To: design team
Subject: kick-off, tethered hexacopter with suitcase ground station

Our customer converts vehicles for police, fire and event crews. It wants a six-rotor aircraft that hangs over one spot for a working day, fed through a cable from a ground station in a carrying case. It fits its own cameras, lamps and radios, then sells the vehicle complete. We expect 80 sets a year.

What it must do
- Lift a 10 kg payload, up to 200 mm wide, 180 mm deep and 200 mm high, to 100 m.
- Stay up for 8 hours at any height from 10 to 100 m, at up to 35 °C, in rain.
- Run from the vehicle's 230 V, 32 A single-phase outlet. Users must be protected from electric shock.
- If power or cable fails, fly on for at least 3 minutes with full payload, to land.
- Survive touchdowns at 1 m/s undamaged.

What it must fit
- Payloads have four M4 screws on a 100 mm square and an M12 eight-pole plug. They need 100 W at about 50 V, and Ethernet.
- Ready to fly: at most 2.1 m across the turning propellers and 750 mm high.
- Stowed: a vehicle bay 800 x 650 x 750 mm high, packed and unpacked without tools.
- Ground station, closed: a locker 500 x 380 x 250 mm high.
- Aircraft and station together: at most 35 kg.

Money and means
Aim for 22,000 euros a set in parts and labour, with no more than 30,000 euros of tooling in total. We are a sheet-metal and machining shop with an assembly room. We can't lay up or cut carbon laminate, and our tumbling drum takes nothing longer than about 250 mm.

The designer's answer:

**What the hover asks for**

1. Lift. I allow 15.1 kg for the aircraft. With 10 kg of payload and 1.55 kg of hanging cable that is 26.65 kg, or 261 N. The winch adds 15 N, so the rotors lift 276 N, 46 N each.

2. Rotors. Six 550 mm propellers stand on a 1,300 mm circle, with 100 mm between neighbouring tips. The swept circle is 1,850 mm. Each motor gives 1.3 N m in this hover, of 1.4 rated and 3 peak. At 7,000 rpm a rotor lifts 110 N, 2.4 times its hover share. They turn directly on the motors; a gearbox would be one more thing to wear through an 8-hour day.

**Getting 5 kW up a thin cable**

3. Voltage. The aircraft needs 4,450 W to hover and 200 W for payload and electronics. The cable has two 0.62 mm² cores, 6.2 ohm in all. A 5,500 W supply at 800 V sends 6.9 A and loses 6.9² x 6.2 = 295 W. At 400 V it would lose about 1,170 W and leave too little to hover. Thicker cores would cure that, but the aircraft must lift them. A bought converter, 5,000 W at 97 %, makes 50 V on board.

4. Failure. A 12-cell, 8 Ah battery stands behind an ideal diode, which takes over when the 50 V bus sags. At 105 A, using 85 % of the charge, it lasts 6.8 / 105 h = 3.9 minutes.

**Folding without trusting the latch in flight**

5. Direction of fold. Plug-in arms would mean opening six power connectors at every set-up. Arms that fold level would hang the thrust on their pivots and locks. These arms fold down on a pin 17 mm below their axis. Thrust of 110 N at 472 mm is 52 N m. It presses the socket's upper edge, 30 mm above the pin, against the hinge block with 1.7 kN. The latch works only on the ground. It has 0.2 mm of play so that its hook always drops, and the rotor rises 3 mm at take-off.

6. Arm tube. It is 30 x 1.5 mm in 6061. At the locating hole in the socket, full thrust gives 46 N m and about 56 MPa before stress concentration. Carbon would save some 0.4 kg over six tubes, but we can't work it.

7. Blades. A folded rotor's axis lies as little as 49 mm above the ground, so a fixed 550 mm propeller would have to stick out sideways. Each blade therefore pivots, and both lie back along the arm. The two side arms stop on the skids at 78.4 degrees; the others hang straight.

**Standing tall enough**

8. Legs. The folded arms set the hub's height, 512 mm to its underside. Four struts lean 18 degrees to skids 530 mm apart. Struts and skids are 7075 tube. I estimate that the gear springs back from 1.7 m/s, still to be tested. In 6061, with 55 % of the yield strength, the limit would fall to about 0.9 m/s and miss the brief.

9. Payload. Its face is 299 mm above the ground, which leaves 99 mm under the tallest payload. Four through bolts hang the plate on rubber that lies on top of the tray. The 16 mm washers can't pass the 10 mm holes, so torn rubber doesn't drop the payload.

10. Cable pull. A single eye in the middle would take the payload's place. A two-leg bridle runs to eyes at 148 mm each side. At the foot of a 200 mm payload each leg is still about 111 mm from the middle, against the payload's 100.

**A winch that always gives way**

11. Drive. A worm gear would lock if the servo lost power and snatch the aircraft. A 4 to 1 toothed belt can be pulled backward. It turns the servo's 0.64 N m into about 2.4 N m at the drum; 15 N on the full 136 mm coil needs 1.0 N m.

12. Drum. The coil's section holds 33 x 134 / 3.6² = 341 turns. At a mean diameter of 103 mm that is 110 m, 10 m more than the height. A self-reversing screw lays the cable: 10 mm lead x 26/72 = 3.6 mm a turn, one cable width.

13. Wet and live. Cheeks, a bent liner and a gasket divide the open drum well from the electronics, and the well drains through the floor. The 800 V output is isolated. The mains passes a 30 mA residual-current switch, and panel and chassis are earthed.

**What 80 sets and 30,000 euros allow**

14. Moulds are kept for the blades, 960 a year, whose twisted shape would be slow to mill, and for the foam skid sleeves. A canopy mould would serve 80 parts a year, so the canopy is printed in PA12, as are the corner caps and vent hoods. The case is bought.

Making
- Flat metal parts: laser-cut 6061, 1.5 to 4 mm. Hub plates, the bay's front and rear plates, the station's panel and its chassis are too long for the drum, so their edges are broken on the mill.
- Soft sheet, cut: gaskets, battery pad, well rim.
- Sawn tube: arm tubes, struts, skids.
- Bent parts: well liner and slip-ring bracket in 5052.
- Milled in 7075: hinge blocks, arm sockets, latch levers, propeller hubs. In 6061: pods, covers, leg fittings, cheeks, carriage.
- Turned: motor bases, bell caps, shafts, hinge pins, drum core and hubs.
- Coiled: latch springs. Etched and soldered: the two circuit boards. The distribution board is then lacquered, with its contacts masked.
- Bought: motors, controllers, converter, battery, avionics, supply, servo, slip ring, bearings, belts, switchgear.

Cables
- Each arm's leads have 40 mm of slack behind the hinge; folding takes 30.
- Leads from chassis to panel let it be propped up 150 mm.

Assembly
1. Lower plate: leg sockets, standoffs, distribution board, hinge blocks, walls, then the upper plate.
2. Struts, the loaded tray, front and rear plates, skids.
3. Complete arms, pinned in and plugged in; then silicone round all plugs on the distribution board.
4. Caps, avionics deck, canopy; propellers last.
5. Drum and winch on the chassis, chassis into the case, panel on top.

For service the canopy lifts off once two screws are out and its flanks are pressed in. An arm comes away once canopy and avionics deck are off, its leads are unplugged in the hub, its latch is open, and its clip and hinge pin are out. The silicone round its plugs is cut first, and renewed afterwards.

**Check against the brief**
- 10 kg to 100 m: not shown yet, even in still air. The 350 W spare at the converter carries about 1.4 kg more than the 15.1 I allow, but the pieces outweigh the whole budget by some 2.5 kg. The aircraft's share must be summed, and parts lightened if it is too much. The aircraft is told to stop climbing at 100 m of cable, so a slanting cable costs height; the extra length must be worked out for the new drum. Motor torque has only 7 % in hand; hot running to be tested.
- 8 hours from 10 to 100 m at 35 °C: missed low down. The wound cable loses up to 300 W, and two fans can't hold that. I estimate unlimited time with 10 kg above 30 m (50 m if loosely wound), but about a quarter of an hour at 10 to 20 m. The station then calls for a climb or a landing. Before release the drum must become wider and its core thicker, so that the cable lies in fewer layers; a heated trial coil, loosely wound, has to show by how much, and the locker leaves 68 mm for a longer case. The model still has the narrower drum with the thinner core.
- Rain: to be tested. The hub is open at the hinges and drains through its floor. Its distribution board feeds all six motors, and a short by water could bring the aircraft down, so both faces of the board are coated with silicone lacquer, and neutral-curing silicone closes its plugs' joints and lead entries. Neither is in the model yet. The station's panel fan opens upward above the supply, and needs a hood like the vents'.
- 230 V, 32 A outlet: met, 27 A. Shock protection: fitted, to be tested.
- 3 minutes after a failure: met by calculation, 3.9.
- Touchdown at 1 m/s: to be tested. I estimate 2.1 kN at the latch, which yields at about 5.
- Payload size and screws: met in still air, with 11 mm beside the bridle; a slanting cable brings the bridle closer. At about 12 degrees sideways a leg touches the largest payload, so the slant in wind must be worked out, and the eyes moved outward if it gets there. Plug: met, M12 with eight poles. Power: met, 125 W against 100. Ethernet: provided, through modems on the power cores; to be tested.
- Ready to fly: met, 1,851 mm across and 640 mm high (limits 2,100 and 750).
- Stowed: met, about 700 x 540 x 640 mm (bay 800 x 650 x 750), without tools. Four pods clear the ground by only 4 mm, less what the foam shoes give, so they may touch on soft soil. The foam's sag is still to be calculated, and the struts lengthened to suit; 110 mm of height are free.
- Station: met, 432 x 340 x 211 mm (locker 500 x 380 x 250).
- 35 kg: met. The budget is 27.5 kg; my sum of the pieces is nearer 30.
- 80 sets a year: served by processes with few dedicated tools.
- Cost and tooling: not costed; quotes have to be held against 22,000 and 30,000 euros before release. The bought case, printed covers, flat plates and few moulds serve them.

design.py (build123d, millimetres) builds the pieces and their assembly, and ends with product, the parts list, where each made piece names the folder of its shop programs. Its other words: bodies: what moves as one, the first standing still; joins: how the copies of a body hold; joints: a tree, each at 0 in the pose drawn; stops: copies that meet at the end of a range; couples: gears, screws, belts and cables; springs: their two ends; cables: drawn only; order: each copy with the way it comes from, and how far; show: about six seconds of the product at work; carries: the load of its use; yearly: how many are made in a year; spec: the ratings, loads, sizes and flows of such a product; drives: what moves each axis; tools: tool points with their payload; balances: it walks, flies, swims or balances. Part 1 of 4:

FILE: design.py
"""Tethered hexacopter with folding arms, and its suitcase winch station."""
import functools
import math

from build123d import *


def sin(a):
    return math.sin(math.radians(a))


def cos(a):
    return math.cos(math.radians(a))


def tan(a):
    return math.tan(math.radians(a))


def four(x, y):
    return [(x, y), (-x, y), (-x, -y), (x, -y)]


def circle_of(r, count, start=0):
    return [(r * cos(start + 360 * k / count), r * sin(start + 360 * k / count)) for k in range(count)]


PITCH = {2.5: 0.45, 3: 0.5, 4: 0.7, 5: 0.8, 6: 1.0}
CLEAR = {2.5: 2.9, 3: 3.4, 4: 4.5, 5: 5.5, 6: 6.6}
LEAD = 0.5  # lead-in chamfer
SEAT_PRESS = 0.016  # bearing seats are N7
BOND = 0.03  # play of a dowel pin that is set in retaining compound
SUNK_HEAD = 8.96  # ISO 10642 M4
CLINCH = {3: (4.2, 6.3, 1.5), 4: (5.4, 7.9, 2)}  # self-clinching nuts: hole, body, height

# ---------------------------------------------------------------- hub
ARMS, WHEELBASE = 6, 1300
HUB_Z, PLATE, HUB_GAP = 512, 2, 48
FLOOR_Z = HUB_Z + PLATE
ARM_Z = FLOOR_Z + HUB_GAP / 2
ROOF_Z = FLOOR_Z + HUB_GAP + PLATE
HUB_FLAT, HATCH_FLAT = 138.5, 70  # centre to the flats
WALL_R, WALL, TAB_AT, TAB, TAB_PLAY = 134, 1.5, 30, 16, 0.2
POST_AT, POST_D = circle_of(90, ARMS, 30), 6
CANOPY_FLAT, CANOPY_H, CANOPY_WALL, CANOPY_RIM = 135, 48, 2, 2
SPINE_CROWN, CREASE_X = 800, 72
CANOPY_EAR_AT, CANOPY_EAR_R = [(0, 144), (0, -144)], 7.5
CLAW_R, CLAW_TURNS, CLAW_W, CLAW_T, CLAW_BARB, CLAW_NOSE, CLAW_PLAY = 129.5, (30, 150, 210, 330), 16, 3, 1.2, 4, 0.5  # the canopy's claws, on the flats without an ear
GASKET, GASKET_FITTED, GASKET_W = 3, 2, 6
GROMMET_D, GROMMET_AT = 14, [(-68, 18), (-26, -76)]  # leads to the equipment bay and to the radio's antenna
CANOPY_Z = ROOF_Z + GASKET_FITTED
ANTENNA_AT, ANTENNA_D, ANTENNA_H, ANTENNA_SEAT, ANTENNA_STUD = [(0, -116), (0, 116)], 24, 59, 14, 10
ANTENNA_SEAL, ANTENNA_SEAL_FITTED = 1, 0.8
ANTENNA_Z = CANOPY_Z + ANTENNA_SEAT + ANTENNA_SEAL_FITTED
PATCH, PATCH_AT = (50, 30, 5), (0, -112)  # the radio's antenna looks down from under the hub
BOARD, BOARD_T, BOARD_POST, BOARD_AT = 116, 2, 8, four(25, 22)  # distribution board
BOARD_Z = FLOOR_Z + BOARD_POST
OUTLET_R, SIGNAL_R, SIGNAL_TURN, INLET_AT, INLET_PITCH, INLET_PIN = 46, 48, 30, [(0, -23), (0, 23)], 20, 10
XT60, QS10, XT60_GRIP, QS10_GRIP = (8, 16, 9), (40, 18, 16), 8, 14  # sockets, and what their plugs stand out
PAYLOAD_PLUG_AT, CHARGER_PLUG_AT = (6, 38), (5, -38)
DECK, DECK_AT, DECK_DAMPER = (138, 118), four(62, 52), 8
DECK_Z = ROOF_Z + DECK_DAMPER
PILOT, RECEIVER, RADIO, AVIONICS_X = (44, 84, 18), (36, 56, 14), (30, 54, 12), 47

# ---------------------------------------------------------------- arm hinge: x runs outward from the stop face, on the arm's axis
HINGE_R, FOLD = 171, 90
BLOCK_W, BLOCK_BACK, BLOCK_WEB, BLOCK_POCKET, FORK_GAP, FORK_L = 42, 31, 5, 26, 30.2, 15
BLOCK_SCREWS = [(x, y) for x in (-22, -6) for y in (-17, 17)]
PIN_X, PIN_Z, PIN_D, PIN_PLAY = 7, -17, 6, 0.03
BUSH_D, BUSH_L, BUSH_FLANGE = 8, 9, 1
CATCH_X, CATCH_Z, CATCH_D = 9, 18, 6
HOOK_W, HOOK_BACK, HOOK_TO, HOOK_BITE = 20, 0.8, 24, 0.7  # pin and hook yield at about 5 kN; a landing at 1 m/s pulls 2.1 kN
TONGUE_W, TONGUE_L, TONGUE_TOP, TONGUE_R = 28, 16, 13, 9
LATCH_PLAY = 0.2  # at the stop face, so that the hook drops at every tolerance; thrust lifts the arm by this much
ARM_RISE = round(math.degrees(LATCH_PLAY / (TONGUE_TOP - PIN_Z)), 1)
SOCKET_L, SLEEVE_D, TUBE_D, TUBE_WALL, TUBE_PLAY, TUBE_SEAT, CABLE_WAY = 67, 36, 30, 1.5, 0.1, 20, 18
RIB_W, RIB_TOP, RIB_BLEND, LUG_X, LUG_L, LUG_TOP = 17, 19, 8.5, 32, 11, 26.5
LEVER_X, LEVER_Z, LEVER_PIN, LEVER_SWING, HEEL = 33, 23, 4, 11, 12
SPINE_W, PADDLE_FROM, PADDLE_TO, PADDLE_W, PADDLE_Z, PADDLE_T = 10, 14, 92, 27, 27.5, 3.5
SPRING_X, SPRING_D, SPRING_WIRE, SPRING_Z, SPRING_L, SPRING_FREE = 51, 7, 0.9, 16.5, 12.5, 16.1  # 15 N, 0.27 N m: the paddle starts at 5 N and bottoms at 10
SOCKET_KEY_X = 61
CAP_FROM, CAP_TO, CAP_H, CAP_WALL = -27, 11, 9, 2

# ---------------------------------------------------------------- pod and rotor: origin where the shaft meets the arm's axis
POD_D, POD_DECK, POD_ROOF, POD_WALL, POD_BLEND = 72, 10, 3.5, 2.5, 10
NOSE_X, NOSE_W, SLEEVE_FROM, SLEEVE_TO, POD_SEAT = 45, 38, -85, -38, -40
EAR_W, EAR_TOP, POD_PINCH_X, POD_PINCH_Z, SLIT, POD_KEY_X = 16, 23.5, (-76, -52), 19.5, 1.5, -64
COVER_T, COVER_HEAD, COVER_AT, WEEP_AT, WEEP_D = 2.5, 1.65, [(39, 0), *circle_of(31.5, 3)[1:]], (0, 26), 3
PHASE_AT, PHASE_SLOT, PHASE_PLUG, PHASE_PITCH = (0, -26), (23, 9.5), (21, 8, 16), 6  # the motor's MR60 plug passes the slot
ESC, ESC_STEP, POD_WAY_Z, GROMMET_BORE = (58, 36, 20), (-12, 10), -3, 12.5
PHASE_SOCKET = (ESC_STEP[0], 6, ESC_STEP[1] + 5 - SLEEVE_D / 2)
TUBE_L = WHEELBASE / 2 + POD_SEAT - HINGE_R - TUBE_SEAT
MOTOR_AT, TOWER_D, BASE_D, BASE_Z, BASE_TOP, TOWER_TOP = circle_of(16, 4, 45), 24, 40, 8, 16, 33
MOTOR_BEARING, WAVE = (10, 19, 5), 0.6  # 6800; the wave washer's fitted height
STATOR_D, STATOR_Z, STATOR_H, TEETH, POLES = 62, 17, 15, 24, 28
BELL_D, BELL_BORE, BELL_FROM, BELL_SEAM, BELL_CEILING, BELL_TOP = 70, 67.6, 11, 36.5, 35, 39
SHAFT_HEAD, SHAFT_HEAD_H = 14, 1.5
PROP_D, PIVOT_X, PIVOT_D, YOKE_T, HUB_BLOCK, PROP_AT = 550, 23, 10, 5.5, 22, four(7.5, 7.5)
ROOT_D, ROOT_T, ROOT_L, SHIM, CLAMP_T = 22, 8, 15, 0.5, 2  # a blade pulls 2.1 kN at full thrust: 60 MPa at the edge of its eye, 23 hovering
ROOT_CORES, ROOT_CORE_W, ROOT_CORE_DEPTH = [(10, 8, 7.5), (6, 10.5, 2.5)], 2, 2.6  # length, x and y of each pair of slots
ROTOR_TURNS = (90, 88, 95, 90, 84, 94)
HUB_H = YOKE_T + ROOT_T + 2 * SHIM
POST_TOP = HUB_H - 0.4  # short of the clamp plate, so that the screw squeezes the root
BLADE_Z = BELL_TOP + YOKE_T + SHIM + ROOT_T / 2
BLADE_EDGE, BLADE_CAMBER, ROOT_BLEND = 0.9, 0.035, 26  # the root's full edges thin to the blade's over this length
# from the pivot; y of the leading and trailing edge; their heights; thickness
BLADE_ROWS = [(ROOT_L, ROOT_D / 2, -ROOT_D / 2, 0, 0, 5.8), (20, 11.3, -12.5, 0.4, -0.8, 5.6), (29, 13, -21, 2, -4.5, 5.1), (41, 16, -32, 3.5, -10.5, 4.4), (57, 17, -33.5, 4, -12, 4.1),
              (87, 16, -31, 4, -9.5, 3.7), (127, 14.5, -26.5, 3.8, -6, 3.2), (167, 12.5, -22, 3.5, -3.2, 2.7), (202, 10.5, -18, 3.2, -1.4, 2.3),
              (227, 8.5, -15, 3, -0.3, 2), (242, 6, -13.5, 2.8, 0.3, 1.7), (PROP_D / 2 - PIVOT_X, 0, -12.5, 2.3, 0.7, 1.4)]
CORNER = (PIVOT_X - HUB_BLOCK / 2, HUB_BLOCK / 2)  # the hub's corner that stops a folded blade
BLADE_FOLD = round(180 - math.degrees(math.atan2(CORNER[1], CORNER[0]) + math.asin(ROOT_D / 2 / math.hypot(*CORNER))) - 0.2, 1)

# ---------------------------------------------------------------- landing gear: z runs up the strut, x outward
LEAN, SKID_X, STRUT_Y, LEG_D, LEG_WALL, SKID_WALL, LEG_PLAY, STRUT_L, SKID_L = 18, 265, 66, 20, 1, 1.5, 0.1, 490, 530
FOAM_D, FOAM_L, FOAM_END, FOAM_GRIP = 42, 105, 5, 1.5
SKID_Z = FOAM_D / 2
COLLAR_D, PINCH_W, PINCH_BLEND, SAW_D = 26, 14, 4.5, 50
LEG_SEAT, LEG_MOUTH, LEG_FOOT = -12, -42, 30
LEG_SCREWS = [(0, 0), (-23, -8), (-23, 8)]
TEE_SEAT = (HUB_Z - SKID_Z) / cos(LEAN) + LEG_SEAT - STRUT_L
TEE_TOP, TEE_SHOULDER, TEE_DROP = 40, 14, 2.5
TRAY_Z, TRAY_T, TRAY_X = 310, 3, 122
TRAY_TOP = TRAY_Z + TRAY_T
HANGER_L, HANGER_AT, RAIL_FROM, RAIL_TO = 35, four(110, STRUT_Y), 104, 139
RAIL_Z = TRAY_TOP + HANGER_L
RAIL_TOP = RAIL_Z + TRAY_T
BRIDLE_X, BRIDLE_L = 148, 900  # an eye under each rail, and the legs of the tether's bridle: they clear a payload 220 wide and 200 deep
CLAMP_W, CLAMP_H, CLAMP_ARM, CLAMP_TRAY, CLAMP_PLATE = 30, 25, 38, -28, (-20, 9)
BAY_Y = STRUT_Y + CLAMP_W / 2
FRONT_OUTLINE, WINDOW, WINDOW_X, WINDOW_Z = [(122, TRAY_Z), (151, TRAY_Z + 36), (133, TRAY_Z + 110)], (22, 34), (-107, 0, 107), TRAY_Z + 73
REAR_FOOT, REAR_TAB_X, LATTICE, LATTICE_PITCH, LATTICE_TURN = TRAY_Z + 31, 40, (19, 9), (30, 19), -30
CONVERTER, CONVERTER_Y, CONVERTER_FOOT, CONVERTER_AT = (187, 95, 88), 32.5, 4, four(84, 38)
CONVERTER_TOP = TRAY_TOP + CONVERTER_FOOT + CONVERTER[2]
DIODE, DIODE_AT, DIODE_HOLES, DIODE_SOCKET_X = (88, 30, 16), (-28, 16), [(0, -21), (0, 21)], -22  # on the converter's lid
CHARGER, CHARGER_AT = (50, 28, 12), (-62, 62)
BATTERY, BATTERY_Y, PAD_T, STRAP_X, STRAP_W, STRAP_T = (200, 52, 84), -52, 2, (-45, 45), 20, 1.2
BATTERY_Z = TRAY_TOP + PAD_T
PAYLOAD_OUTLINE, PAYLOAD_AT, PAYLOAD_HOLES = [(62, 24), (120, 24), (120, 46), (62, 60)], four(111, 36), four(50, 50)
DAMPER_D, DAMPER_H, DAMPER_COLLAR, DAMPER_BORE, DAMPER_WASHER = 16, 8, 10, 6, 1.5
PAYLOAD_Z, PAYLOAD_SOCKET_AT = TRAY_Z - DAMPER_H - TRAY_T, (-111, 0)
SKID_FROM_PIN = Vector(SKID_X - HINGE_R - PIN_X, ARM_Z + PIN_Z - SKID_Z)  # the two side arms fold until the head of the cover's front screw lies on the skid
SIDE_FOLD = round(math.degrees(math.atan2(SKID_FROM_PIN.Y, SKID_FROM_PIN.X) - math.asin((SLEEVE_D / 2 + COVER_T + COVER_HEAD + PIN_Z + LEG_D / 2) / SKID_FROM_PIN.length)), 1)
FOLDS = [FOLD if k % 3 else SIDE_FOLD for k in range(ARMS)]


def strut_x(z):
    return SKID_X - (z - SKID_Z) * tan(LEAN)


# ---------------------------------------------------------------- ground station: origin under the middle of the case
STATION_AT, STATION_TURN = (756, -305), 20
CASE_FOOT, CASE_FEET, CASE_WEEPS = 4, four(165, 108), [(-140, 0), (140, 0)]
CASE, CASE_R, CASE_H, CASE_WALL, CASE_BAND, LID_H, LID_OPEN = (420, 300), 40, 165, 4, 6, 42, 100  # holds 110 m of tether and a 5.5 kW supply
LID_PIVOT = (CASE[1] / 2 + CASE_BAND, CASE_H)
LATCH_X, LATCH_W, LATCH_PIVOT, HANDLE_W, HANDLE_PIVOT = (-124, 124), 38, (-162, 20), 124, (-160, 138)
PADLOCK_X, LID_RIB, LID_RIB_Y, RATING, RATING_Y = (-160, 160), (330, 5, 5), 108, (74, 40), 45
PANEL, PANEL_Z, PANEL_SCREWS = (399, 279), 158, [*four(194.5, 95), *four(140, 134.5), (0, -134.5), (0, 134.5)]
WELL, WELL_Y, WELL_R, WELL_RIM = (156, 162), -40, 14, 6
HOOD, HOOD_AT, HOOD_TURNS, HOOD_KERB, HOOD_GAP, VENT = (100, 36), [(-128, 104), (173, -22)], (0, 90), 2.5, 7, (88, 24)
VENT_SLOT, VENT_PITCH = 8, 11
CHASSIS, CHASSIS_Z, CHASSIS_T, CHASSIS_AT = (374, 254), 9, 4, four(174, 116)
BED = CHASSIS_Z + CHASSIS_T
DRUM, GUIDE_SCREW, GUIDE_ROD, SERVO = (-45, 92), (46, 104), (46, 124), (96, 48)  # y, z of the winch's axes
# The cheeks, a liner between them and a gasket under the panel shut the well off from belts and live parts; it drains through the case's floor
CHEEK_X, CHEEK_T, CHEEK_SEAT, CHEEK_FEET = 74, 8, 6, {-1: (-100, 10, 115), 1: (-100, -25, 50)}
CHEEK_TOP, CHEEK_FRONT, CHEEK_BACK, SERVO_LEG = PANEL_Z - GASKET_FITTED, -128, 67, (127, 82)  # the harness crosses over the left cheek's low leg
CHEEK_POCKETS, CHEEK_FLOOR, AIR_WINDOW = [((130, 40), (-45, 48)), ((44, 66), (-95, 115)), ((44, 66), (0, 115))], 2, ((24, 48), (48, 50))  # size and place
LINER_T, LINER_W, LINER_FRONT, LINER_BACK, LINER_STEP = 1.5, 2 * CHEEK_X - 0.4, -122.5, (31, 63), 84.5  # its wet faces
LINER_AT, DRAIN_AT, DRAIN_D = [(x, y) for x in (-62, 62) for y in (-110, 18)], (0, -88), 12
DRUM_FANS, SENSOR_AT, SENSOR_D = [(-38, 50), (38, 50)], (0, 68), 8  # x, z in the liner's lower back wall
DRUM_BEARING, SCREW_BEARING = (15, 24, 5), (8, 16, 5)  # 6802, 688
CORE_D, CORE_WALL, CORE_L, DRUM_W, DRUM_D, DRUM_T, DRUM_PILOT, DRUM_AT = 70, 6, 126, 134, 146, 3, 30, circle_of(32, 4, 45)
STUB_D, STUB_END, STUB_BORE, STUB_FLAT = 14, 127, 8, 0.7
KEY, KEY_DEPTH, KEY_Z = (5, 3, 16), 1.9, 95  # DIN 6885-3 low key
KEY_FLOOR = STUB_D / 2 - KEY_DEPTH
TETHER_D, COIL_D = 3.6, 136
ANCHOR_X, ANCHOR_D, ANCHOR_PITCH, ANCHOR_TOP, CORE_VENTS, CORE_VENT_D = -46, 20, 1.5, 33.4, circle_of(22.5, 6), 8.5
SCREW_D, SCREW_LEAD, NUT_D, ROD_D, CARRIAGE_W, EYE_Y, EYE_Z, EYE_D = 14, 10, 22, 8, 18, 20, 146, 15
EYE_THROAT, EYE_BEND, EYE_FLARE, EYE_LIP = 6, 33, 45, 3  # the tether runs round nine of its diameters
NUT_PRESS, ROD_BUSH, EYE_PLAY = 0.045, 10, 0.1
BELT_PITCH, BELT_W, BELT_T, PULLEY_L = 3, 9, 1.6, 20  # HTD 3M
DRIVE_TEETH, GUIDE_TEETH, DRIVE_X, GUIDE_BELT_X = (18, 72), (26, 72), -84, -105
SERVO_FLANGE, SERVO_L, SERVO_PILOT, SERVO_AT = 57, 108, 38.1, four(23.57, 23.57)  # NEMA 23
BELT_TAKE_UP = 3  # the servo slides in slots
RING_X, RING_AT, BRACKET_W, BRACKET_FOOT, BRACKET_AT = -131, [(-17, 0), (17, 0)], 50, 30, [(-20, -15), (-20, 15)]
RING_MOUNT = 8  # the slip ring's case floats on two rubber mounts, and follows the drum's stub
SUPPLY, SUPPLY_X, SUPPLY_AT = (96, 210, 95), 137, four(22, 113)
SHUNT, SHUNT_AT, SHUNT_HOLES = (36, 48, 40), (-126, -104), [(0, -30), (0, 30)]  # stands crosswise
SWITCH, SWITCH_AT, SWITCHGEAR_DEPTH = (44, 40, 12), (-110, 36), 45
CONTACTOR, CONTACTOR_AT, CONTACTOR_HOLES = (36, 44, 56), (54, 92), [(0, -28), (0, 28)]
CONTROL, CONTROL_T, CONTROL_AT, CONTROL_HOLES, CONTROL_POST = (52, 104), 1.6, (-159, 48), four(21, 47), 6
CONTROL_PLUGS = {"supply": (9, 40), "contactor": (11, 29), "fan": (11, 19), "servo": (11, 9), "data": (11, -19), "display": (9, -39),
                 "power": (-12, 29), "knob": (-12, 19), "stop": (-12, -19), "mode": (-11, -39), "drum fans": (-8, -47), "sensor": (7, -47), "switch": (-19, 1)}
RCD, RCD_AT, BREAKER, BREAKER_AT, DISPLAY, DISPLAY_AT = (30, 30), (54, 94), (36, 36), (126, 90), (44, 30), (-122, -62)
FAN_AT, FAN, FAN_HOLES, GRIP_AT, GRIP_L = (122, 14), 60, four(25, 25), [(-168, 58), (168, 58)], 32
FAN_SLOT, FAN_SLOTS = 6, [(x, round(2 * math.sqrt((FAN / 2 - 3) ** 2 - x * x))) for x in range(-24, 25, 8)]  # width; place and length
PLUG_AT, HOOKS, FERRULE, FERRULE_AT = (104, -92), [(103, -56, -70), (116, -116, 0)], (7, 22, 7), (88.5, -15)
# thread, places, length under the panel's face, head as (radius, height) steps
FITTINGS = {
    "Stop button": (16, [(-160, 24)], 34, [(10, 0), (10, 6), (6, 6), (6, 11), (12, 11), (12, 17), (8, 21)]),
    "Mode switch": (8, [(-181, 12)], 20, [(5.5, 0), (5.5, 2), (3, 2), (3, 6), (1.2, 6), (1.8, 16)]),
    "Data socket": (12, [*[(-170, -20 - 20 * k) for k in range(4)], (-117, -112), (-134, 66), (-11, 76)], 16, [(7.5, 0), (7.5, 2), (6, 2), (6, 8), (4.8, 8), (4.8, 3)]),
    "Mains inlet": (24, [(-122, -2)], 28, [(20, 0), (20, 3), (15, 4), (15, 12), (12, 12), (12, 4)]),
    "Power button": (16, [(-13, 104)], 30, [(9, 0), (9, 3), (7, 3), (7, 6), (5, 7)]),
    "Tension knob": (8, [(128, -51)], 20, [(9, 0), (9, 2), (7.5, 2), (7, 14), (6, 15)]),
}


# ================================================================ features
class Tapped(BasePartObject):
    """A blind tapped hole, down from the work plane: the thread, and the core hole beyond it."""

    def __init__(self, d, depth):
        down = Plane((0, 0, 0), z_dir=(0, 0, -1))
        hole = Solid.make_cylinder(d / 2, depth, down).fuse(Solid.make_cylinder((d - PITCH[d]) / 2, depth + 2 * PITCH[d], down))
        super().__init__(hole, mode=Mode.SUBTRACT)


class Bore(BasePartObject):
    """A flat-bottomed hole, down from the work plane, with a lead-in if it takes a part."""

    def __init__(self, d, depth, lead=0):
        down = Plane((0, 0, 0), z_dir=(0, 0, -1))
        hole = Solid.make_cylinder(d / 2, depth, down)
        super().__init__(hole.fuse(Solid.make_cone(d / 2 + lead, d / 2, lead, down)) if lead else hole, mode=Mode.SUBTRACT)


UP = (Align.CENTER, Align.CENTER, Align.MIN)
DOWN = (Align.CENTER, Align.CENTER, Align.MAX)
X, Y, Z = Vector(1, 0, 0), Vector(0, 1, 0), Vector(0, 0, 1)


def at(x, y, z, up=Z):
    """A place whose z points along up."""
    up = Vector(up)
    return Plane((x, y, z), x_dir=Y if abs(up.X) > 0.99 else up.cross(Y) * -1 if abs(up.Y) < 0.99 else X, z_dir=up).location


def level(points, z, up=Z):
    return [at(x, y, z, up) for x, y in points]


def outline(points, plane=Plane.XY, radius=0):
    with BuildSketch(plane) as sketch:
        with BuildLine():
            Polyline(*points, close=True)
        make_face()
        if radius:
            fillet(sketch.vertices(), radius)
    return sketch.sketch


def near(shapes, test):
    return [s for s in shapes if test(s.center())]


def turned(profile):
    """A round piece from its (radius, z) corners."""
    with BuildPart() as part:
        revolve(outline(profile, Plane.XZ), Axis.Z)
    return part.part


def tube(d, bore, length):
    with BuildPart() as part:
        Cylinder(d / 2, length, align=UP)
        Hole(bore / 2)
    return part.part


def ribbed_round(plane, d, width, reach, blend):
    """A circle with a rib toward +x, blended into it."""
    with BuildSketch(plane) as sketch:
        Circle(d / 2)
        Rectangle(reach, width, align=(Align.MIN, Align.CENTER))
        y = width / 2 + blend
        x = math.sqrt((d / 2 + blend) ** 2 - y * y)
        Polygon((0, 0), (x, -y), (x, y), align=None)
        with Locations((x, y), (x, -y)):
            Circle(blend, mode=Mode.SUBTRACT)
        with Locations((reach, 0)):
            Rectangle(d, 2 * d, align=(Align.MIN, Align.CENTER), mode=Mode.SUBTRACT)
    return sketch.sketch


def pinch_holes(x, z, width, d, head):
    """A pinch screw along y across a slit: spot face, clearance in the near ear, thread in the far one."""
    with Locations(at(x, width / 2, z, -Y)):
        Bore(head, 20)
    with Locations(at(x, width / 2, z, Y)):
        Bore(CLEAR[d], width / 2)
        Bore(d, 30)


SAW_X = LEG_D / 2 - 2 + SAW_D / 2  # the slitting saw runs 2 into the bore


def saw_slit(side, z0, z1):
    with BuildSketch(Plane.XZ) as sketch:
        with Locations((side * SAW_X, (z0 + z1) / 2)):
            SlotCenterToCenter(abs(z1 - z0), SAW_D, rotation=90)
    return sketch.sketch


# ================================================================ hub
def hub_outline():
    with BuildSketch() as sketch:
        RegularPolygon(HUB_FLAT, ARMS, major_radius=False)
        with PolarLocations(0, ARMS):
            Rectangle(HINGE_R - 1, BLOCK_W, align=(Align.MIN, Align.CENTER))
        fillet(sketch.vertices(), 2)
        for k in range(ARMS):
            with Locations(Rot(0, 0, 60 * k)):
                with Locations(*[(HINGE_R + x, y) for x, y in BLOCK_SCREWS]):
                    Circle(CLEAR[3] / 2, mode=Mode.SUBTRACT)
            with Locations(Rot(0, 0, 60 * k + 30)):
                with Locations((WALL_R + WALL / 2, TAB_AT), (WALL_R + WALL / 2, -TAB_AT)):
                    Rectangle(WALL + 0.5, TAB + 2 * TAB_PLAY, mode=Mode.SUBTRACT)
        with Locations(*POST_AT):
            Circle(CLEAR[3] / 2, mode=Mode.SUBTRACT)
    return sketch.sketch


LEG_HOLES = [(sx * (strut_x(HUB_Z) + x), sy * STRUT_Y + y) for sx, sy in four(1, 1) for x, y in LEG_SCREWS]
CLAWS = [Rot(0, 0, turn) * Pos(CLAW_R, 0) for turn in CLAW_TURNS]


def make_lower_plate():
    with BuildPart() as part:
        with BuildSketch():
            add(hub_outline())
            with Locations(*LEG_HOLES):
                Circle(CLEAR[4] / 2, mode=Mode.SUBTRACT)
            with Locations(*BOARD_AT):
                Circle(CLEAR[3] / 2, mode=Mode.SUBTRACT)
            with Locations(*INLET_AT):  # windows for the two supply plugs
                RectangleRounded(QS10[0] + 2, QS10[1] + 3, 3, mode=Mode.SUBTRACT)
            with Locations(*GROMMET_AT):
                Circle(GROMMET_D / 2, mode=Mode.SUBTRACT)
            with Locations((REAR_TAB_X, BAY_Y + WALL / 2), (-REAR_TAB_X, BAY_Y + WALL / 2)):
                Rectangle(TAB + 2 * TAB_PLAY, WALL + 0.5, mode=Mode.SUBTRACT)
        extrude(amount=PLATE)
    return part.part


def make_upper_plate():
    with BuildPart() as part:
        with BuildSketch():
            add(hub_outline())
            with Locations(*CANOPY_EAR_AT):
                Circle(CANOPY_EAR_R)
                Circle(CLINCH[4][0] / 2, mode=Mode.SUBTRACT)
            with Locations(*DECK_AT):
                Circle(CLINCH[3][0] / 2, mode=Mode.SUBTRACT)
            add(outline(circle_of(HATCH_FLAT / cos(30), ARMS), radius=8), mode=Mode.SUBTRACT)
            with Locations(*CLAWS):
                RectangleRounded(CLAW_T + CLAW_BARB + 2 * CLAW_PLAY, CLAW_W + 2, 1, align=(Align.MAX, Align.CENTER), mode=Mode.SUBTRACT)
        extrude(amount=PLATE)
    return part.part


def make_side_wall():
    half = (WALL_R * sin(30) - BLOCK_W / 2) / cos(30) - TAB_PLAY
    with BuildPart() as part:
        with BuildSketch():
            Rectangle(2 * half, HUB_GAP - 0.1)
            with Locations((TAB_AT, 0), (-TAB_AT, 0)):
                Rectangle(TAB, HUB_GAP + 2 * PLATE - 0.2)
        extrude(amount=WALL)
    return part.part


def dome(inset):
    """The canopy's outer body, or the room in it: a crowned spine from nose to tail, and a flank each side that falls from a crease to the side arm."""
    arch, apex = (CANOPY_FLAT**2 + CANOPY_H**2) / (2 * CANOPY_H), CANOPY_FLAT / cos(30) + CANOPY_RIM
    fall = math.degrees(math.atan2(CANOPY_H - CREASE_X**2 / (2 * SPINE_CROWN), apex - CREASE_X))
    dip = math.degrees(math.atan2(cos(fall) - cos(60), sin(fall)))  # of the flank's cone, so that it meets the rim along both flats
    with BuildPart() as part:
        with BuildSketch(Plane.YZ) as spine:
            with BuildLine():
                bow = Spline(*[((arch - inset) * sin(a), CANOPY_H + CANOPY_RIM - arch + (arch - inset) * cos(a)) for a in range(-50, 51, 10)])
                Line(bow @ 0, bow @ 1)
            make_face()
        roll = Axis((0, 0, CANOPY_H + CANOPY_RIM - SPINE_CROWN), Y)
        revolve(spine.sketch.rotate(roll, -20), roll, 40)
        extrude(outline(circle_of((CANOPY_FLAT - inset) / cos(30), ARMS), Plane.XY.offset(-inset)), amount=80, dir=Z, mode=Mode.INTERSECT)
        for side in (1, -1):
            axis = Vector(-side * cos(dip), 0, -sin(dip))
            tip = Vector(side * apex, 0, CANOPY_RIM) + axis * inset / sin(dip + fall)
            with Locations(Plane(tip, x_dir=(side * sin(dip), 0, -cos(dip)), z_dir=axis)):
                Cone(0, 300 * tan(dip + fall), 300, align=UP, mode=Mode.INTERSECT)
    return part.part


def cap_notches(margin):
    with BuildSketch() as sketch:
        with PolarLocations(HINGE_R + CAP_FROM - 0.4 - margin, ARMS):
            Rectangle(60, BLOCK_W + 0.8 + 2 * margin, align=(Align.MIN, Align.CENTER))
    return sketch.sketch


def rim_band(outer):
    with BuildSketch() as sketch:
        RegularPolygon(outer, ARMS, major_radius=False)
        add(cap_notches(0), mode=Mode.SUBTRACT)
        with BuildSketch(mode=Mode.SUBTRACT):
            RegularPolygon(CANOPY_FLAT - GASKET_W + 2, ARMS, major_radius=False)
            add(cap_notches(GASKET_W), mode=Mode.SUBTRACT)
    return sketch.sketch


def canopy_claw():
    """Hooks under the outer edge of a slot in the upper plate. With the screws out, the canopy's flanks spring inward under two hands and the claws let go."""
    back, under = -CLAW_PLAY - CLAW_T, -GASKET_FITTED - PLATE
    root = CANOPY_FLAT - CANOPY_WALL - CLAW_R
    profile = [(back, CANOPY_RIM), (root, CANOPY_RIM), (root, 0), (CLAW_PLAY, 0), (-CLAW_PLAY, -1), (-CLAW_PLAY, under), (CLAW_BARB, under), (CLAW_BARB, under - 1),
               (-CLAW_PLAY, under - CLAW_NOSE), (back, under - CLAW_NOSE)]
    with BuildPart() as part:
        extrude(outline(profile, Plane.XZ), amount=CLAW_W / 2, both=True)
    return part.part


def make_canopy():
    seat = ANTENNA_D / 2 + 1.5
    with BuildPart() as room:
        add(dome(CANOPY_WALL))
        extrude(cap_notches(CANOPY_WALL), amount=60, both=True, mode=Mode.SUBTRACT)
        with Locations(*level(ANTENNA_AT, ANTENNA_SEAT - 3)):
            Cylinder(seat + CANOPY_WALL, 40, align=UP, mode=Mode.SUBTRACT)
    with BuildPart() as part:
        add(dome(0))
        extrude(cap_notches(0), amount=60, both=True, mode=Mode.SUBTRACT)
        with Locations(*level(ANTENNA_AT, 1)):
            Cylinder(seat + 1, ANTENNA_SEAT - 1, align=UP)
        add(room.part, mode=Mode.SUBTRACT)
        extrude(rim_band(HUB_FLAT), amount=CANOPY_RIM)
        with Locations(*CLAWS):
            add(canopy_claw())
        with Locations(*level(ANTENNA_AT, ANTENNA_SEAT)):
            Cylinder(seat, 40, align=UP, mode=Mode.SUBTRACT)
            Bore(ANTENNA_STUD + 0.4, 20)
        with Locations(*level(ANTENNA_AT, ANTENNA_SEAT - 3)):
            Bore(18, 20)
        with Locations(*CANOPY_EAR_AT):
            Cylinder(CANOPY_EAR_R, 3, align=UP)
            Cylinder(4.5, GASKET_FITTED, align=DOWN)
            Hole(CLEAR[4] / 2)
    return part.part


def make_gasket():
    # soft closed-cell foam, 10 kPa at 25 %, keeps rain off the avionics; the hub below is open at the hinges and drains through its floor
    with BuildPart() as part:
        extrude(rim_band(HUB_FLAT - 0.5), amount=GASKET)
    return part.part


def make_deck():
    with BuildPart() as part:
        with BuildSketch():
            RectangleRounded(*DECK, 7)
            with Locations(*DECK_AT):
                Circle(CLEAR[3] / 2, mode=Mode.SUBTRACT)
            with Locations((0, 51), (0, -51)):  # cable ways
                SlotOverall(44, 9, mode=Mode.SUBTRACT)
        extrude(amount=WALL)
    return part.part


def make_distribution_board():
    with BuildPart() as part:
        with BuildSketch():
            RegularPolygon(BOARD / 2, 12, major_radius=False, rotation=15)
            with Locations(*BOARD_AT):
                Circle(3.2 / 2, mode=Mode.SUBTRACT)
            with Locations(*INLET_AT):  # pins of the QS10 sockets
                with GridLocations(INLET_PITCH, 0, 2, 1):
                    Circle(INLET_PIN / 2, mode=Mode.SUBTRACT)
            with PolarLocations(OUTLET_R, ARMS):  # pins of the XT60 sockets
                with GridLocations(0, 7.2, 1, 2):
                    Circle(4.5 / 2, mode=Mode.SUBTRACT)
        extrude(amount=BOARD_T)
    return part.part


# ================================================================ arm hinge
def make_hinge_block():
    half = HUB_GAP / 2
    with BuildPart() as part:
        with BuildSketch(Plane.XZ) as side:
            with Locations((-BLOCK_BACK, -half)):
                Rectangle(BLOCK_BACK + FORK_L, HUB_GAP, align=Align.MIN)
            fillet(side.vertices().group_by(Axis.X)[-1].sort_by(Axis.Y)[0], FORK_L - PIN_X)
        extrude(amount=BLOCK_W / 2, both=True)
        with BuildSketch():
            with Locations((15, 0)):
                Rectangle(30, FORK_GAP)
            with Locations((-BLOCK_WEB - 20, 0)):
                RectangleRounded(40, BLOCK_POCKET, 6.5)
        extrude(amount=half, both=True, mode=Mode.SUBTRACT)
        with Locations(at(0, 0, 0, X)):
            Bore(CABLE_WAY, BLOCK_WEB + 2, 1)
        with Locations(at(PIN_X, BLOCK_W / 2, PIN_Z, Y)):
            Bore(PIN_D, BLOCK_W, LEAD)
        with Locations(at(CATCH_X, BLOCK_W / 2, CATCH_Z, Y)):
            Bore(CATCH_D + BOND, BLOCK_W, 0.3)
        with Locations(*level(BLOCK_SCREWS, half), *level(BLOCK_SCREWS, -half, -Z)):
            Tapped(3, 7.5)
    return part.part


def make_arm_socket():
    low = -HUB_GAP / 2
    with BuildPart() as part:
        extrude(ribbed_round(Plane((TONGUE_L, 0, 0), x_dir=Z, z_dir=X), SLEEVE_D, RIB_W, LUG_TOP, RIB_BLEND), amount=SOCKET_L - TONGUE_L, dir=X)
        with BuildSketch(Plane.XY.offset(RIB_TOP)):  # only the lever's two lugs stand above the rib
            Rectangle(2 * SOCKET_L + 2, SLEEVE_D)
            with Locations((LUG_X, 0)):
                Rectangle(LUG_L, SLEEVE_D, mode=Mode.SUBTRACT)
                Rectangle(LUG_L, SPINE_W + 0.2)
        extrude(amount=20, mode=Mode.SUBTRACT)
        with BuildSketch(Plane.XZ) as tongue:
            with Locations((LATCH_PLAY, low)):
                Rectangle(TONGUE_L - LATCH_PLAY, TONGUE_TOP - low, align=Align.MIN)
            fillet(tongue.vertices().group_by(Axis.X)[0].sort_by(Axis.Y)[0], TONGUE_R)
        extrude(amount=TONGUE_W / 2, both=True)
        with Locations(at(SOCKET_L, 0, 0, X)):
            Bore(TUBE_D + TUBE_PLAY, SOCKET_L - TUBE_SEAT, LEAD)
            Bore(CABLE_WAY, SOCKET_L)
        with Locations(at(LATCH_PLAY, 0, 0, -X)):  # the leads bend over this edge when the arm is folded
            Bore(CABLE_WAY, 2, 1)
        with Locations(at(PIN_X, TONGUE_W / 2, PIN_Z, Y), at(PIN_X, -TONGUE_W / 2, PIN_Z, -Y)):
            Bore(BUSH_D, TONGUE_W, LEAD)
        with Locations(at(LEVER_X, SLEEVE_D / 2, LEVER_Z, Y)):
            Bore(LEVER_PIN + BOND, SLEEVE_D)
        with Locations((SPRING_X, 0, RIB_TOP)):
            Bore(SPRING_D + 0.5, RIB_TOP - SPRING_Z)
        with Locations((SOCKET_KEY_X, 0, RIB_TOP)):
            Bore(3, 6)
    return part.part


def make_latch_lever():
    catch, pivot = Vector(CATCH_X, CATCH_Z), Vector(LEVER_X, LEVER_Z)
    along = (pivot - catch).normalized()
    up = Vector(-along.Y, along.X)
    throat, r = catch + up * 0.6 + along * 0.1, CATCH_D / 2 + 0.1  # the hook's face is square to the pull, so load doesn't lift it
    tip, jaw = throat - along * r - up * (0.6 + HOOK_BITE), throat + along * r
    heel = pivot + Vector(HEEL, (RIB_TOP - LEVER_Z + HEEL * sin(LEVER_SWING)) / cos(LEVER_SWING))  # meets the rib when pressed
    rest = (TONGUE_L + 3, RIB_TOP)
    with BuildPart() as part:
        with BuildSketch(Plane.XZ):
            with BuildLine():
                Polyline(jaw, (TONGUE_L - 1, RIB_TOP), rest, (HOOK_TO, PADDLE_Z), (PADDLE_FROM - 2, PADDLE_Z), (HOOK_BACK, 24), (HOOK_BACK, 21.5), tip - along * 0.8, tip, throat - along * r)
                ThreePointArc(throat - along * r, throat + up * r, jaw)
            make_face()
        extrude(amount=HOOK_W / 2, both=True)
        extrude(outline([rest, (LEVER_X, RIB_TOP + 0.5), heel, (SPRING_X + 11, PADDLE_Z), (rest[0], PADDLE_Z)], Plane.XZ), amount=SPINE_W / 2, both=True)
        with BuildPart() as paddle:
            with BuildSketch(Plane.XY.offset(PADDLE_Z)):
                with Locations(((PADDLE_FROM + PADDLE_TO) / 2, 0)):
                    RectangleRounded(PADDLE_TO - PADDLE_FROM, PADDLE_W, 11)
            extrude(amount=PADDLE_T)
            chamfer(paddle.edges().group_by(Axis.Z)[-1], 1.2)
        with Locations(at(LEVER_X, SPINE_W / 2, LEVER_Z, Y)):
            Bore(LEVER_PIN + 0.05, SPINE_W)
        with Locations((SPRING_X, 0, SPRING_Z + SPRING_L)):
            Bore(SPRING_D + 1.2, SPRING_L)
    return part.part


PIN_R, PIN_L = (PIN_D - PIN_PLAY) / 2, BLOCK_W + 3
PIN_PROFILE = [(0, 1.5), (4, 1.5), (4.5, 1), (4.5, 0), (PIN_R, 0), (PIN_R, -BLOCK_W - 0.1), (2.5, -BLOCK_W - 0.1), (2.5, -BLOCK_W - 0.85), (PIN_R, -BLOCK_W - 0.85),
               (PIN_R, LEAD - PIN_L), (PIN_R - LEAD, -PIN_L), (0, -PIN_L)]  # groove for DIN 6799 5


def make_hinge_pin():
    return turned(PIN_PROFILE)


def make_latch_spring():
    return tube(SPRING_D, SPRING_D - 2 * SPRING_WIRE, SPRING_L)


def make_corner_cap():
    with BuildPart() as part:
        with BuildSketch(Plane.YZ.offset(CAP_FROM)):
            with BuildLine():
                Polyline((BLOCK_W / 2, CAP_H - 3), (BLOCK_W / 2, 0), (-BLOCK_W / 2, 0), (-BLOCK_W / 2, CAP_H - 3))
                ThreePointArc((-BLOCK_W / 2, CAP_H - 3), (0, CAP_H), (BLOCK_W / 2, CAP_H - 3))
            make_face()
        extrude(amount=CAP_TO - CAP_FROM, dir=X)
        chamfer(part.faces().sort_by(Axis.X)[-1].edges().sort_by(Axis.Z)[-1], 1.5)
        with Locations(((CAP_FROM + CAP_WALL + CAP_TO + 5) / 2, 0)):  # tunnel for the latch's hook
            Box(CAP_TO + 5 - CAP_FROM - CAP_WALL, HOOK_W + 2, 2 * (CAP_H - 3), mode=Mode.SUBTRACT)
        with Locations(*level(BLOCK_SCREWS, 0, -Z)):  # the four screw heads locate it
            Bore(5.9, 3.5, 0.3)
    return part.part


TUBE_KEYS = [(SOCKET_KEY_X - TUBE_SEAT, 1), (TUBE_L + POD_KEY_X - POD_SEAT, -1)]  # place and side of the locating holes


def make_arm_tube():
    with BuildPart() as part:
        with BuildSketch(Plane.YZ):
            Circle(TUBE_D / 2)
            Circle(TUBE_D / 2 - TUBE_WALL, mode=Mode.SUBTRACT)
        extrude(amount=TUBE_L)
        with Locations(*[at(x, 0, side * TUBE_D / 2, Z * side) for x, side in TUBE_KEYS]):
            Bore(3.2, 5)
    return part.part


# ================================================================ pod and rotor
def pod_plan():
    with BuildSketch() as sketch:
        add(ribbed_round(Plane.XY.rotated((0, 0, 180)), POD_D, SLEEVE_D, -SLEEVE_TO, POD_BLEND))
        add(ribbed_round(Plane.XY, POD_D, NOSE_W, NOSE_X, 6.5))
        fillet(sketch.vertices().group_by(Axis.X)[-1], 7)
    return sketch.sketch


def make_motor_pod():
    low, ceiling = -SLEEVE_D / 2, POD_DECK - POD_ROOF
    with BuildPart() as part:
        extrude(Pos(0, 0, low) * pod_plan(), amount=POD_DECK - low, dir=Z)
        extrude(ribbed_round(Plane((SLEEVE_FROM, 0, 0), x_dir=Z, z_dir=X), SLEEVE_D, EAR_W, EAR_TOP, RIB_BLEND), amount=SLEEVE_TO - SLEEVE_FROM, dir=X)
        with BuildSketch(Plane.XY.offset(low)) as pocket:  # room for the controller
            Circle(POD_D / 2 - POD_WALL)
            with Locations(*COVER_AT[1:]):
                Circle(4, mode=Mode.SUBTRACT)
            fillet(near(pocket.vertices(), lambda p: p.X < 0), 4.2)
        extrude(amount=ceiling - low, mode=Mode.SUBTRACT)
        with Locations(at(SLEEVE_FROM, 0, 0, -X)):
            Bore(TUBE_D + TUBE_PLAY, POD_SEAT - SLEEVE_FROM, LEAD)
        with Locations(at(POD_SEAT, 0, POD_WAY_Z, -X)):  # the arm's plug passes here
            Bore(CABLE_WAY, 12)
        with Locations((0, 0, POD_DECK)):
            Bore(TOWER_D + 0.05, POD_ROOF, LEAD)
        with Locations(*level(MOTOR_AT, POD_DECK)):
            Bore(CLEAR[4], POD_ROOF)
        with BuildSketch(Plane.XY.offset(ceiling)):
            with Locations(PHASE_AT):
                RectangleRounded(*PHASE_SLOT, 3.5)
        extrude(amount=POD_ROOF, mode=Mode.SUBTRACT)
        with Locations(*level(COVER_AT, low, -Z)):
            Tapped(3, 7)
        with Locations(at(POD_KEY_X, 0, low, -Z)):
            Bore(3, 6)
        for x in POD_PINCH_X:
            pinch_holes(x, POD_PINCH_Z, EAR_W - 4, 3, 6)
        with Locations((SLEEVE_FROM, 0, TUBE_D / 2 - 1)):
            Box(SLEEVE_TO - SLEEVE_FROM, SLIT, 20, align=(Align.MIN, Align.CENTER, Align.MIN), mode=Mode.SUBTRACT)
    return part.part


def make_pod_cover():
    with BuildPart() as part:
        extrude(pod_plan(), amount=COVER_T, dir=-Z)
        chamfer(part.edges().group_by(Axis.Z)[0], 1.2)
        with Locations(*COVER_AT):
            Hole(CLEAR[3] / 2)
        with Locations(WEEP_AT):
            Hole(WEEP_D / 2)
    return part.part


# The lower bearing is pressed in and takes the thrust; the upper one slides in its seat, on a wave washer that preloads both
SEAT_R, FLOAT_R, SEAT_H = (MOTOR_BEARING[1] - SEAT_PRESS) / 2, MOTOR_BEARING[1] / 2 + 0.005, MOTOR_BEARING[2]
WAVE_Z = TOWER_TOP - SEAT_H - WAVE
BASE_OUTSIDE = [(TOWER_D / 2 - LEAD, TOWER_TOP), (TOWER_D / 2, TOWER_TOP - LEAD), (TOWER_D / 2, STATOR_Z), (13.5, STATOR_Z), (13.5, BASE_TOP), (BASE_D / 2, BASE_TOP),
                (BASE_D / 2, POD_DECK), (TOWER_D / 2, POD_DECK), (TOWER_D / 2, BASE_Z + LEAD), (TOWER_D / 2 - LEAD, BASE_Z)]
BASE_INSIDE = [(SEAT_R + LEAD, BASE_Z), (SEAT_R, BASE_Z + LEAD), (SEAT_R, BASE_Z + SEAT_H), (8.25, BASE_Z + SEAT_H), (8.25, WAVE_Z), (FLOAT_R, WAVE_Z),
               (FLOAT_R, TOWER_TOP - LEAD), (FLOAT_R + LEAD, TOWER_TOP)]


def make_motor_base():
    with BuildPart() as part:
        revolve(outline(BASE_OUTSIDE + BASE_INSIDE, Plane.XZ), Axis.Z)
        with Locations(*level(MOTOR_AT, BASE_TOP)):
            Bore(4, BASE_TOP - POD_DECK)
    return part.part


SHAFT_R = MOTOR_BEARING[0] / 2 - 0.004  # g5: it slides through both bearings, and its end screw clamps their inner rings over a spacer
CAP_BORE_R = SHAFT_R - 0.018
BELL_OUTSIDE = [(BELL_D / 2 - 1.5, BELL_TOP), (BELL_D / 2, BELL_TOP - 1.5), (BELL_D / 2, BELL_SEAM), (BELL_BORE / 2 - 0.02, BELL_SEAM), (BELL_BORE / 2 - 0.02, BELL_CEILING + 0.3),
                (BELL_BORE / 2 - 0.32, BELL_CEILING), (6.2, BELL_CEILING), (6.2, TOWER_TOP)]
BELL_INSIDE = [(CAP_BORE_R, TOWER_TOP), (CAP_BORE_R, BELL_TOP - LEAD), (CAP_BORE_R + LEAD, BELL_TOP)]


def make_bell_cap():
    with BuildPart() as part:
        revolve(outline(BELL_OUTSIDE + BELL_INSIDE, Plane.XZ), Axis.Z)
        with Locations(*PROP_AT):
            Hole(3 / 2)
    return part.part


SHAFT_END, SHAFT_TOP, SHAFT_THREAD = BASE_Z + 0.3, BELL_TOP + SHAFT_HEAD_H, 9

SHAFT_PROFILE = [(0, SHAFT_END), (SHAFT_R - LEAD, SHAFT_END), (SHAFT_R, SHAFT_END + LEAD), (SHAFT_R, BELL_TOP), (SHAFT_HEAD / 2, BELL_TOP), (SHAFT_HEAD / 2, SHAFT_TOP - 0.3),
                 (SHAFT_HEAD / 2 - 0.3, SHAFT_TOP), (0, SHAFT_TOP)]


def make_motor_shaft():
    with BuildPart() as part:
        revolve(outline(SHAFT_PROFILE, Plane.XZ), Axis.Z)
        with Locations(at(0, 0, SHAFT_END, -Z)):
            Tapped(4, SHAFT_THREAD)
    return part.part


def yoke_plan():
    with BuildSketch() as sketch:
        SlotCenterToCenter(2 * PIVOT_X, HUB_BLOCK)
    return sketch.sketch


def make_propeller_hub():
    with BuildPart() as part:
        extrude(yoke_plan(), amount=YOKE_T)
        Box(HUB_BLOCK, HUB_BLOCK, HUB_H, align=UP)
        with Locations((PIVOT_X, 0), (-PIVOT_X, 0)):
            Cylinder(PIVOT_D / 2 - 0.03, POST_TOP, align=UP)
            Hole(4 / 2)
        with Locations(*PROP_AT):
            Hole(3.2 / 2)
        with Locations(at(0, 0, 0, -Z)):
            Bore(SHAFT_HEAD + 0.05, SHAFT_HEAD_H + 0.5, 0.3)
    return part.part


def make_blade_clamp():
    with BuildPart() as part:
        with BuildSketch():
            add(yoke_plan())
            with Locations((PIVOT_X, 0), (-PIVOT_X, 0)):
                Circle(4.3 / 2, mode=Mode.SUBTRACT)
            with Locations(*PROP_AT):
                Circle(3.2 / 2, mode=Mode.SUBTRACT)
            Circle(4, mode=Mode.SUBTRACT)
        extrude(amount=CLAMP_T)
    return part.part


def camber_point(row, t, hand):
    """A point of a blade section's mean line, t of the way from the leading edge."""
    x, lead, trail, high, low, _ = row
    bow = BLADE_CAMBER * (lead - trail) * min((x - BLADE_ROWS[0][0]) / 30, 1)
    return Vector(x, hand * (lead + (trail - lead) * t), high + (low - high) * t + 4 * bow * t * (1 - t))


def blade_section(row, hand):
    stations = {0: 0, 0.08: 0.55, 0.2: 0.9, 0.35: 1, 0.55: 0.85, 0.78: 0.48, 1: 0}
    edge = BLADE_EDGE + (row[5] - BLADE_EDGE) * max(1 - (row[0] - ROOT_L) / ROOT_BLEND, 0) ** 2
    skins = [[camber_point(row, t, hand) + Z * side * (edge + (row[5] - edge) * full) / 2 for t, full in stations.items()] for side in (1, -1)]
    back, face = (Edge.make_spline(points, parameters=list(stations)) for points in skins)
    return Face(Wire([back, Edge.make_line(skins[0][-1], skins[1][-1]), face, Edge.make_line(skins[1][0], skins[0][0])]))


def blade(hand):
    with BuildPart() as part:
        with BuildSketch():
            Circle(ROOT_D / 2)
            Rectangle(ROOT_L, ROOT_D, align=(Align.MIN, Align.CENTER))
            Circle(PIVOT_D / 2 + 0.1, mode=Mode.SUBTRACT)
        extrude(amount=ROOT_T / 2, both=True)
        end = part.faces().sort_by(Axis.X)[-1]
        chamfer(end.edges().filter_by(Axis.Y), (ROOT_T - BLADE_ROWS[0][5]) / 2, ROOT_L - ROOT_D / 2, reference=end)  # the root runs into the blade without a step
        loft([blade_section(row, hand) for row in BLADE_ROWS])
        with BuildSketch(Plane.XY.offset(ROOT_T / 2), Plane.XY.offset(ROOT_CORE_DEPTH - ROOT_T / 2)):  # cored out from both faces beyond the eye
            for length, x, y in ROOT_CORES:
                with Locations((x, y), (x, -y)):
                    SlotOverall(length, ROOT_CORE_W)
        extrude(amount=-ROOT_CORE_DEPTH, mode=Mode.SUBTRACT)
    return part.part


def make_blade_ccw():
    return blade(1)


def make_blade_cw():
    return blade(-1)


# ================================================================ landing gear and equipment bay
def pinch_x(d):
    return d / 2 + 3


def collar(z, d, side=1):
    return ribbed_round(Plane((0, 0, z), x_dir=X * side, z_dir=Z), d, PINCH_W, pinch_x(d) + 5, PINCH_BLEND)


LEVEL = Plane((0, 0, 0), x_dir=(cos(LEAN), 0, -sin(LEAN)), z_dir=(sin(LEAN), 0, cos(LEAN)))  # a level plane, as the strut sees it
LEG_PINCH_Z, LEG_SLIT = LEG_MOUTH + 6, (LEG_MOUTH - SAW_D, LEG_SEAT - 1 - SAW_D / 2)
TEE_PINCH_Z, TEE_SLIT = TEE_TOP - 6, (TEE_TOP + SAW_D, TEE_SHOULDER + 1 + SAW_D / 2)
CLAMP_PINCH_Z, CLAMP_SLIT = 10, (CLAMP_H + SAW_D, -SAW_D)


def make_leg_socket():
    with BuildPart() as part:
        with BuildSketch(Plane.XY.offset(LEG_SEAT)) as foot:
            Circle(COLLAR_D / 2)
            Rectangle(LEG_FOOT, COLLAR_D, align=(Align.MAX, Align.CENTER))
            fillet(foot.vertices().group_by(Axis.X)[0], 4)
        extrude(amount=30)
        split(bisect_by=LEVEL, keep=Keep.BOTTOM)
        extrude(collar(LEG_MOUTH, COLLAR_D, -1), amount=LEG_SEAT - LEG_MOUTH, dir=Z)
        with Locations(at(0, 0, LEG_MOUTH, -Z)):
            Bore(LEG_D + LEG_PLAY, LEG_SEAT - LEG_MOUTH, LEAD)
        with Locations(*[LEVEL.location * Pos(x, y) for x, y in LEG_SCREWS]):
            Tapped(4, 7.5)
        pinch_holes(-pinch_x(COLLAR_D), LEG_PINCH_Z, PINCH_W, 4, 7.5)
        extrude(saw_slit(-1, *LEG_SLIT), amount=SLIT / 2, both=True, mode=Mode.SUBTRACT)
    return part.part


def make_tray_clamp():
    with BuildPart() as part:
        with BuildSketch(Plane.XY.offset(CLAMP_H)) as plan:
            add(collar(0, CLAMP_W))
            Rectangle(CLAMP_ARM, CLAMP_W, align=(Align.MAX, Align.CENTER))
            fillet(plan.vertices().group_by(Axis.X)[0], 5)
        extrude(amount=50, dir=-Z)
        split(bisect_by=LEVEL, keep=Keep.TOP)
        with Locations((0, 0, CLAMP_H)):
            Bore(LEG_D + LEG_PLAY, 50, LEAD)
        with Locations(LEVEL.location * at(CLAMP_TRAY, 0, 0, -Z)):
            Tapped(4, 10.5)
        with Locations(*[LEVEL.location * at(CLAMP_PLATE[0], side * CLAMP_W / 2, CLAMP_PLATE[1], Y * side) for side in (1, -1)]):
            Tapped(4, 8)
        pinch_holes(pinch_x(CLAMP_W), CLAMP_PINCH_Z, PINCH_W, 4, 7.5)
        extrude(saw_slit(1, *CLAMP_SLIT), amount=SLIT / 2, both=True, mode=Mode.SUBTRACT)
    return part.part


def make_skid_tee():
    r, ear = COLLAR_D / 2, pinch_x(COLLAR_D) + 5
    with BuildPart() as part:
        extrude(collar(TEE_SHOULDER, COLLAR_D), amount=TEE_TOP - TEE_SHOULDER, dir=Z)
        with BuildSketch(Plane.XZ) as relief:  # the ears stand out only at the top
            with Locations((r, TEE_TOP - 13)):
                Rectangle(ear, TEE_TOP, align=(Align.MIN, Align.MAX))
            fillet(relief.vertices().group_by(Axis.X)[0].sort_by(Axis.Y)[-1], 5.5)
        extrude(amount=r, both=True, mode=Mode.SUBTRACT)
        with BuildSketch(Plane.XZ):
            with Locations((0, -TEE_DROP)):
                Circle(r)
                Rectangle(COLLAR_D, TEE_SHOULDER + TEE_DROP, align=(Align.CENTER, Align.MIN))
        extrude(amount=r, both=True)
        with Locations(at(0, r, 0, Y), at(0, -r, 0, -Y)):
            Bore(LEG_D + LEG_PLAY, COLLAR_D, LEAD)
        with Locations((0, 0, TEE_TOP)):
            Bore(LEG_D + LEG_PLAY, TEE_TOP - TEE_SEAT, LEAD)
            Bore(CLEAR[4], TEE_TOP)
            Bore(4, 2 * TEE_TOP)
        pinch_holes(pinch_x(COLLAR_D), TEE_PINCH_Z, PINCH_W, 4, 7.5)
        extrude(saw_slit(1, *TEE_SLIT), amount=SLIT / 2, both=True, mode=Mode.SUBTRACT)
    return part.part


def make_strut():
    return tube(LEG_D, LEG_D - 2 * LEG_WALL, STRUT_L)


def make_skid():
    with BuildPart() as part:
        with BuildSketch(Plane.XZ):
            Circle(LEG_D / 2)
            Circle(LEG_D / 2 - SKID_WALL, mode=Mode.SUBTRACT)
        extrude(amount=SKID_L / 2, both=True)
        with Locations((0, STRUT_Y), (0, -STRUT_Y)):
            Hole(4.2 / 2)
    return part.part


def make_skid_sleeve():
    with BuildPart() as part:
        Cylinder(FOAM_D / 2, FOAM_L, align=UP)
        fillet(part.edges().group_by(Axis.Z)[-1], 3)
        with Locations(at(0, 0, 0, -Z)):
            Bore(LEG_D - FOAM_GRIP, FOAM_L - FOAM_END, 1)
    return part.part


RAIL_HOLES = four(strut_x(RAIL_TOP) + CLAMP_TRAY, STRUT_Y)
BAY_HOLES = [(side * (strut_x(RAIL_TOP) + CLAMP_PLATE[0]), RAIL_TOP + CLAMP_PLATE[1]) for side in (1, -1)]
CONVERTER_HOLES = [(x, CONVERTER_Y + y) for x, y in CONVERTER_AT]


def make_tray_rail():
    with BuildPart() as part:
        with BuildSketch():
            with Locations(((RAIL_FROM + RAIL_TO) / 2, 0)):
                RectangleRounded(RAIL_TO - RAIL_FROM, 2 * BAY_Y - 0.4, 6)
                with GridLocations(0, 80, 1, 2):
                    SlotOverall(24, 14, rotation=90, mode=Mode.SUBTRACT)
            add(outline([(RAIL_TO - 9, -32), (BRIDLE_X + 11, -9), (BRIDLE_X + 11, 9), (RAIL_TO - 9, 32)], radius=4))
            with Locations((BRIDLE_X, 0)):
                Circle(CLEAR[6] / 2, mode=Mode.SUBTRACT)
            with Locations(*[p for p in RAIL_HOLES + HANGER_AT if p[0] > 0]):
                Circle(CLEAR[4] / 2, mode=Mode.SUBTRACT)
        extrude(amount=TRAY_T)
    return part.part


def make_battery_pad():
    with BuildPart() as part:
        with BuildSketch():
            RectangleRounded(BATTERY[0], BATTERY[1] - 4, 5)
        extrude(amount=PAD_T)
    return part.part


def make_tray():
    with BuildPart() as part:
        with BuildSketch():
            RectangleRounded(2 * TRAY_X, 2 * BAY_Y - 0.4, 6)
            with Locations(*HANGER_AT, *CONVERTER_HOLES):
                Circle(CLEAR[4] / 2, mode=Mode.SUBTRACT)
            with Locations(*PAYLOAD_AT):
                Circle(DAMPER_COLLAR / 2, mode=Mode.SUBTRACT)
            with Locations(PAYLOAD_SOCKET_AT):
                Circle(FITTINGS["Data socket"][0] / 2 + 0.15, mode=Mode.SUBTRACT)
            for x in STRAP_X:
                with Locations((x, BATTERY_Y + BATTERY[1] / 2 + 1.5), (x, BATTERY_Y - BATTERY[1] / 2 - 1.5)):
                    Rectangle(STRAP_W + 2, 3, mode=Mode.SUBTRACT)
            with Locations((0, 48), (0, -50)):
                with GridLocations(14, 0, 9, 1):
                    SlotOverall(40, 8, rotation=90, mode=Mode.SUBTRACT)
        extrude(amount=TRAY_T)
    return part.part


def make_front_plate():
    with BuildPart() as part:
        with BuildSketch():
            add(outline(FRONT_OUTLINE + [(-x, z) for x, z in FRONT_OUTLINE[::-1]], radius=6))
            with Locations(*[(x, WINDOW_Z) for x in WINDOW_X]):
                RectangleRounded(*WINDOW, 3, mode=Mode.SUBTRACT)
            with Locations(*BAY_HOLES):
                Circle(CLEAR[4] / 2, mode=Mode.SUBTRACT)
        extrude(amount=WALL)
    return part.part


def make_rear_plate():
    top, (across, rise) = HUB_Z - 0.1, LATTICE_PITCH
    spots = [(across * (i + j % 2 / 2), REAR_FOOT + 36 + rise * j) for j in range(7) for i in range(-5, 6)]
    with BuildPart() as part:
        with BuildSketch():
            add(outline([(side * (strut_x(z) - 6), z) for side, z in ((1, REAR_FOOT), (1, top), (-1, top), (-1, REAR_FOOT))], radius=5))
            with Locations((REAR_TAB_X, top), (-REAR_TAB_X, top)):
                Rectangle(TAB, 2 * PLATE)
            with Locations(*[(x, z) for x, z in spots if abs(x) < strut_x(z) - 22]):
                SlotOverall(*LATTICE, rotation=LATTICE_TURN, mode=Mode.SUBTRACT)
            with Locations(*BAY_HOLES):
                Circle(CLEAR[4] / 2, mode=Mode.SUBTRACT)
        extrude(amount=WALL)
    return part.part


def make_payload_plate():
    # Nothing stands below its face. Four bolts hang it on rubber that lies on top of the tray, so the load only squeezes the rubber, and their washers can't pass the tray
    half = [(x, -y) for x, y in PAYLOAD_OUTLINE[::-1]] + PAYLOAD_OUTLINE
    with BuildPart() as part:
        with BuildSketch():
            add(outline(half + [(-x, -y) for x, y in half], radius=8))
            RectangleRounded(84, 2 * PAYLOAD_OUTLINE[0][1], 8, mode=Mode.SUBTRACT)
            with Locations(*PAYLOAD_HOLES):
                Circle(CLINCH[4][0] / 2, mode=Mode.SUBTRACT)
        extrude(amount=TRAY_T)
        with Locations(*level(PAYLOAD_AT, 0, -Z)):
            CounterSinkHole(CLEAR[4] / 2, SUNK_HEAD / 2, counter_sink_angle=90)
    return part.part


# ================================================================ ground station
def ears(size):
    """The two screw holes of a unit that stands in a window of the panel."""
    return [(0, size[1] / 2 + 6), (0, -size[1] / 2 - 6)]
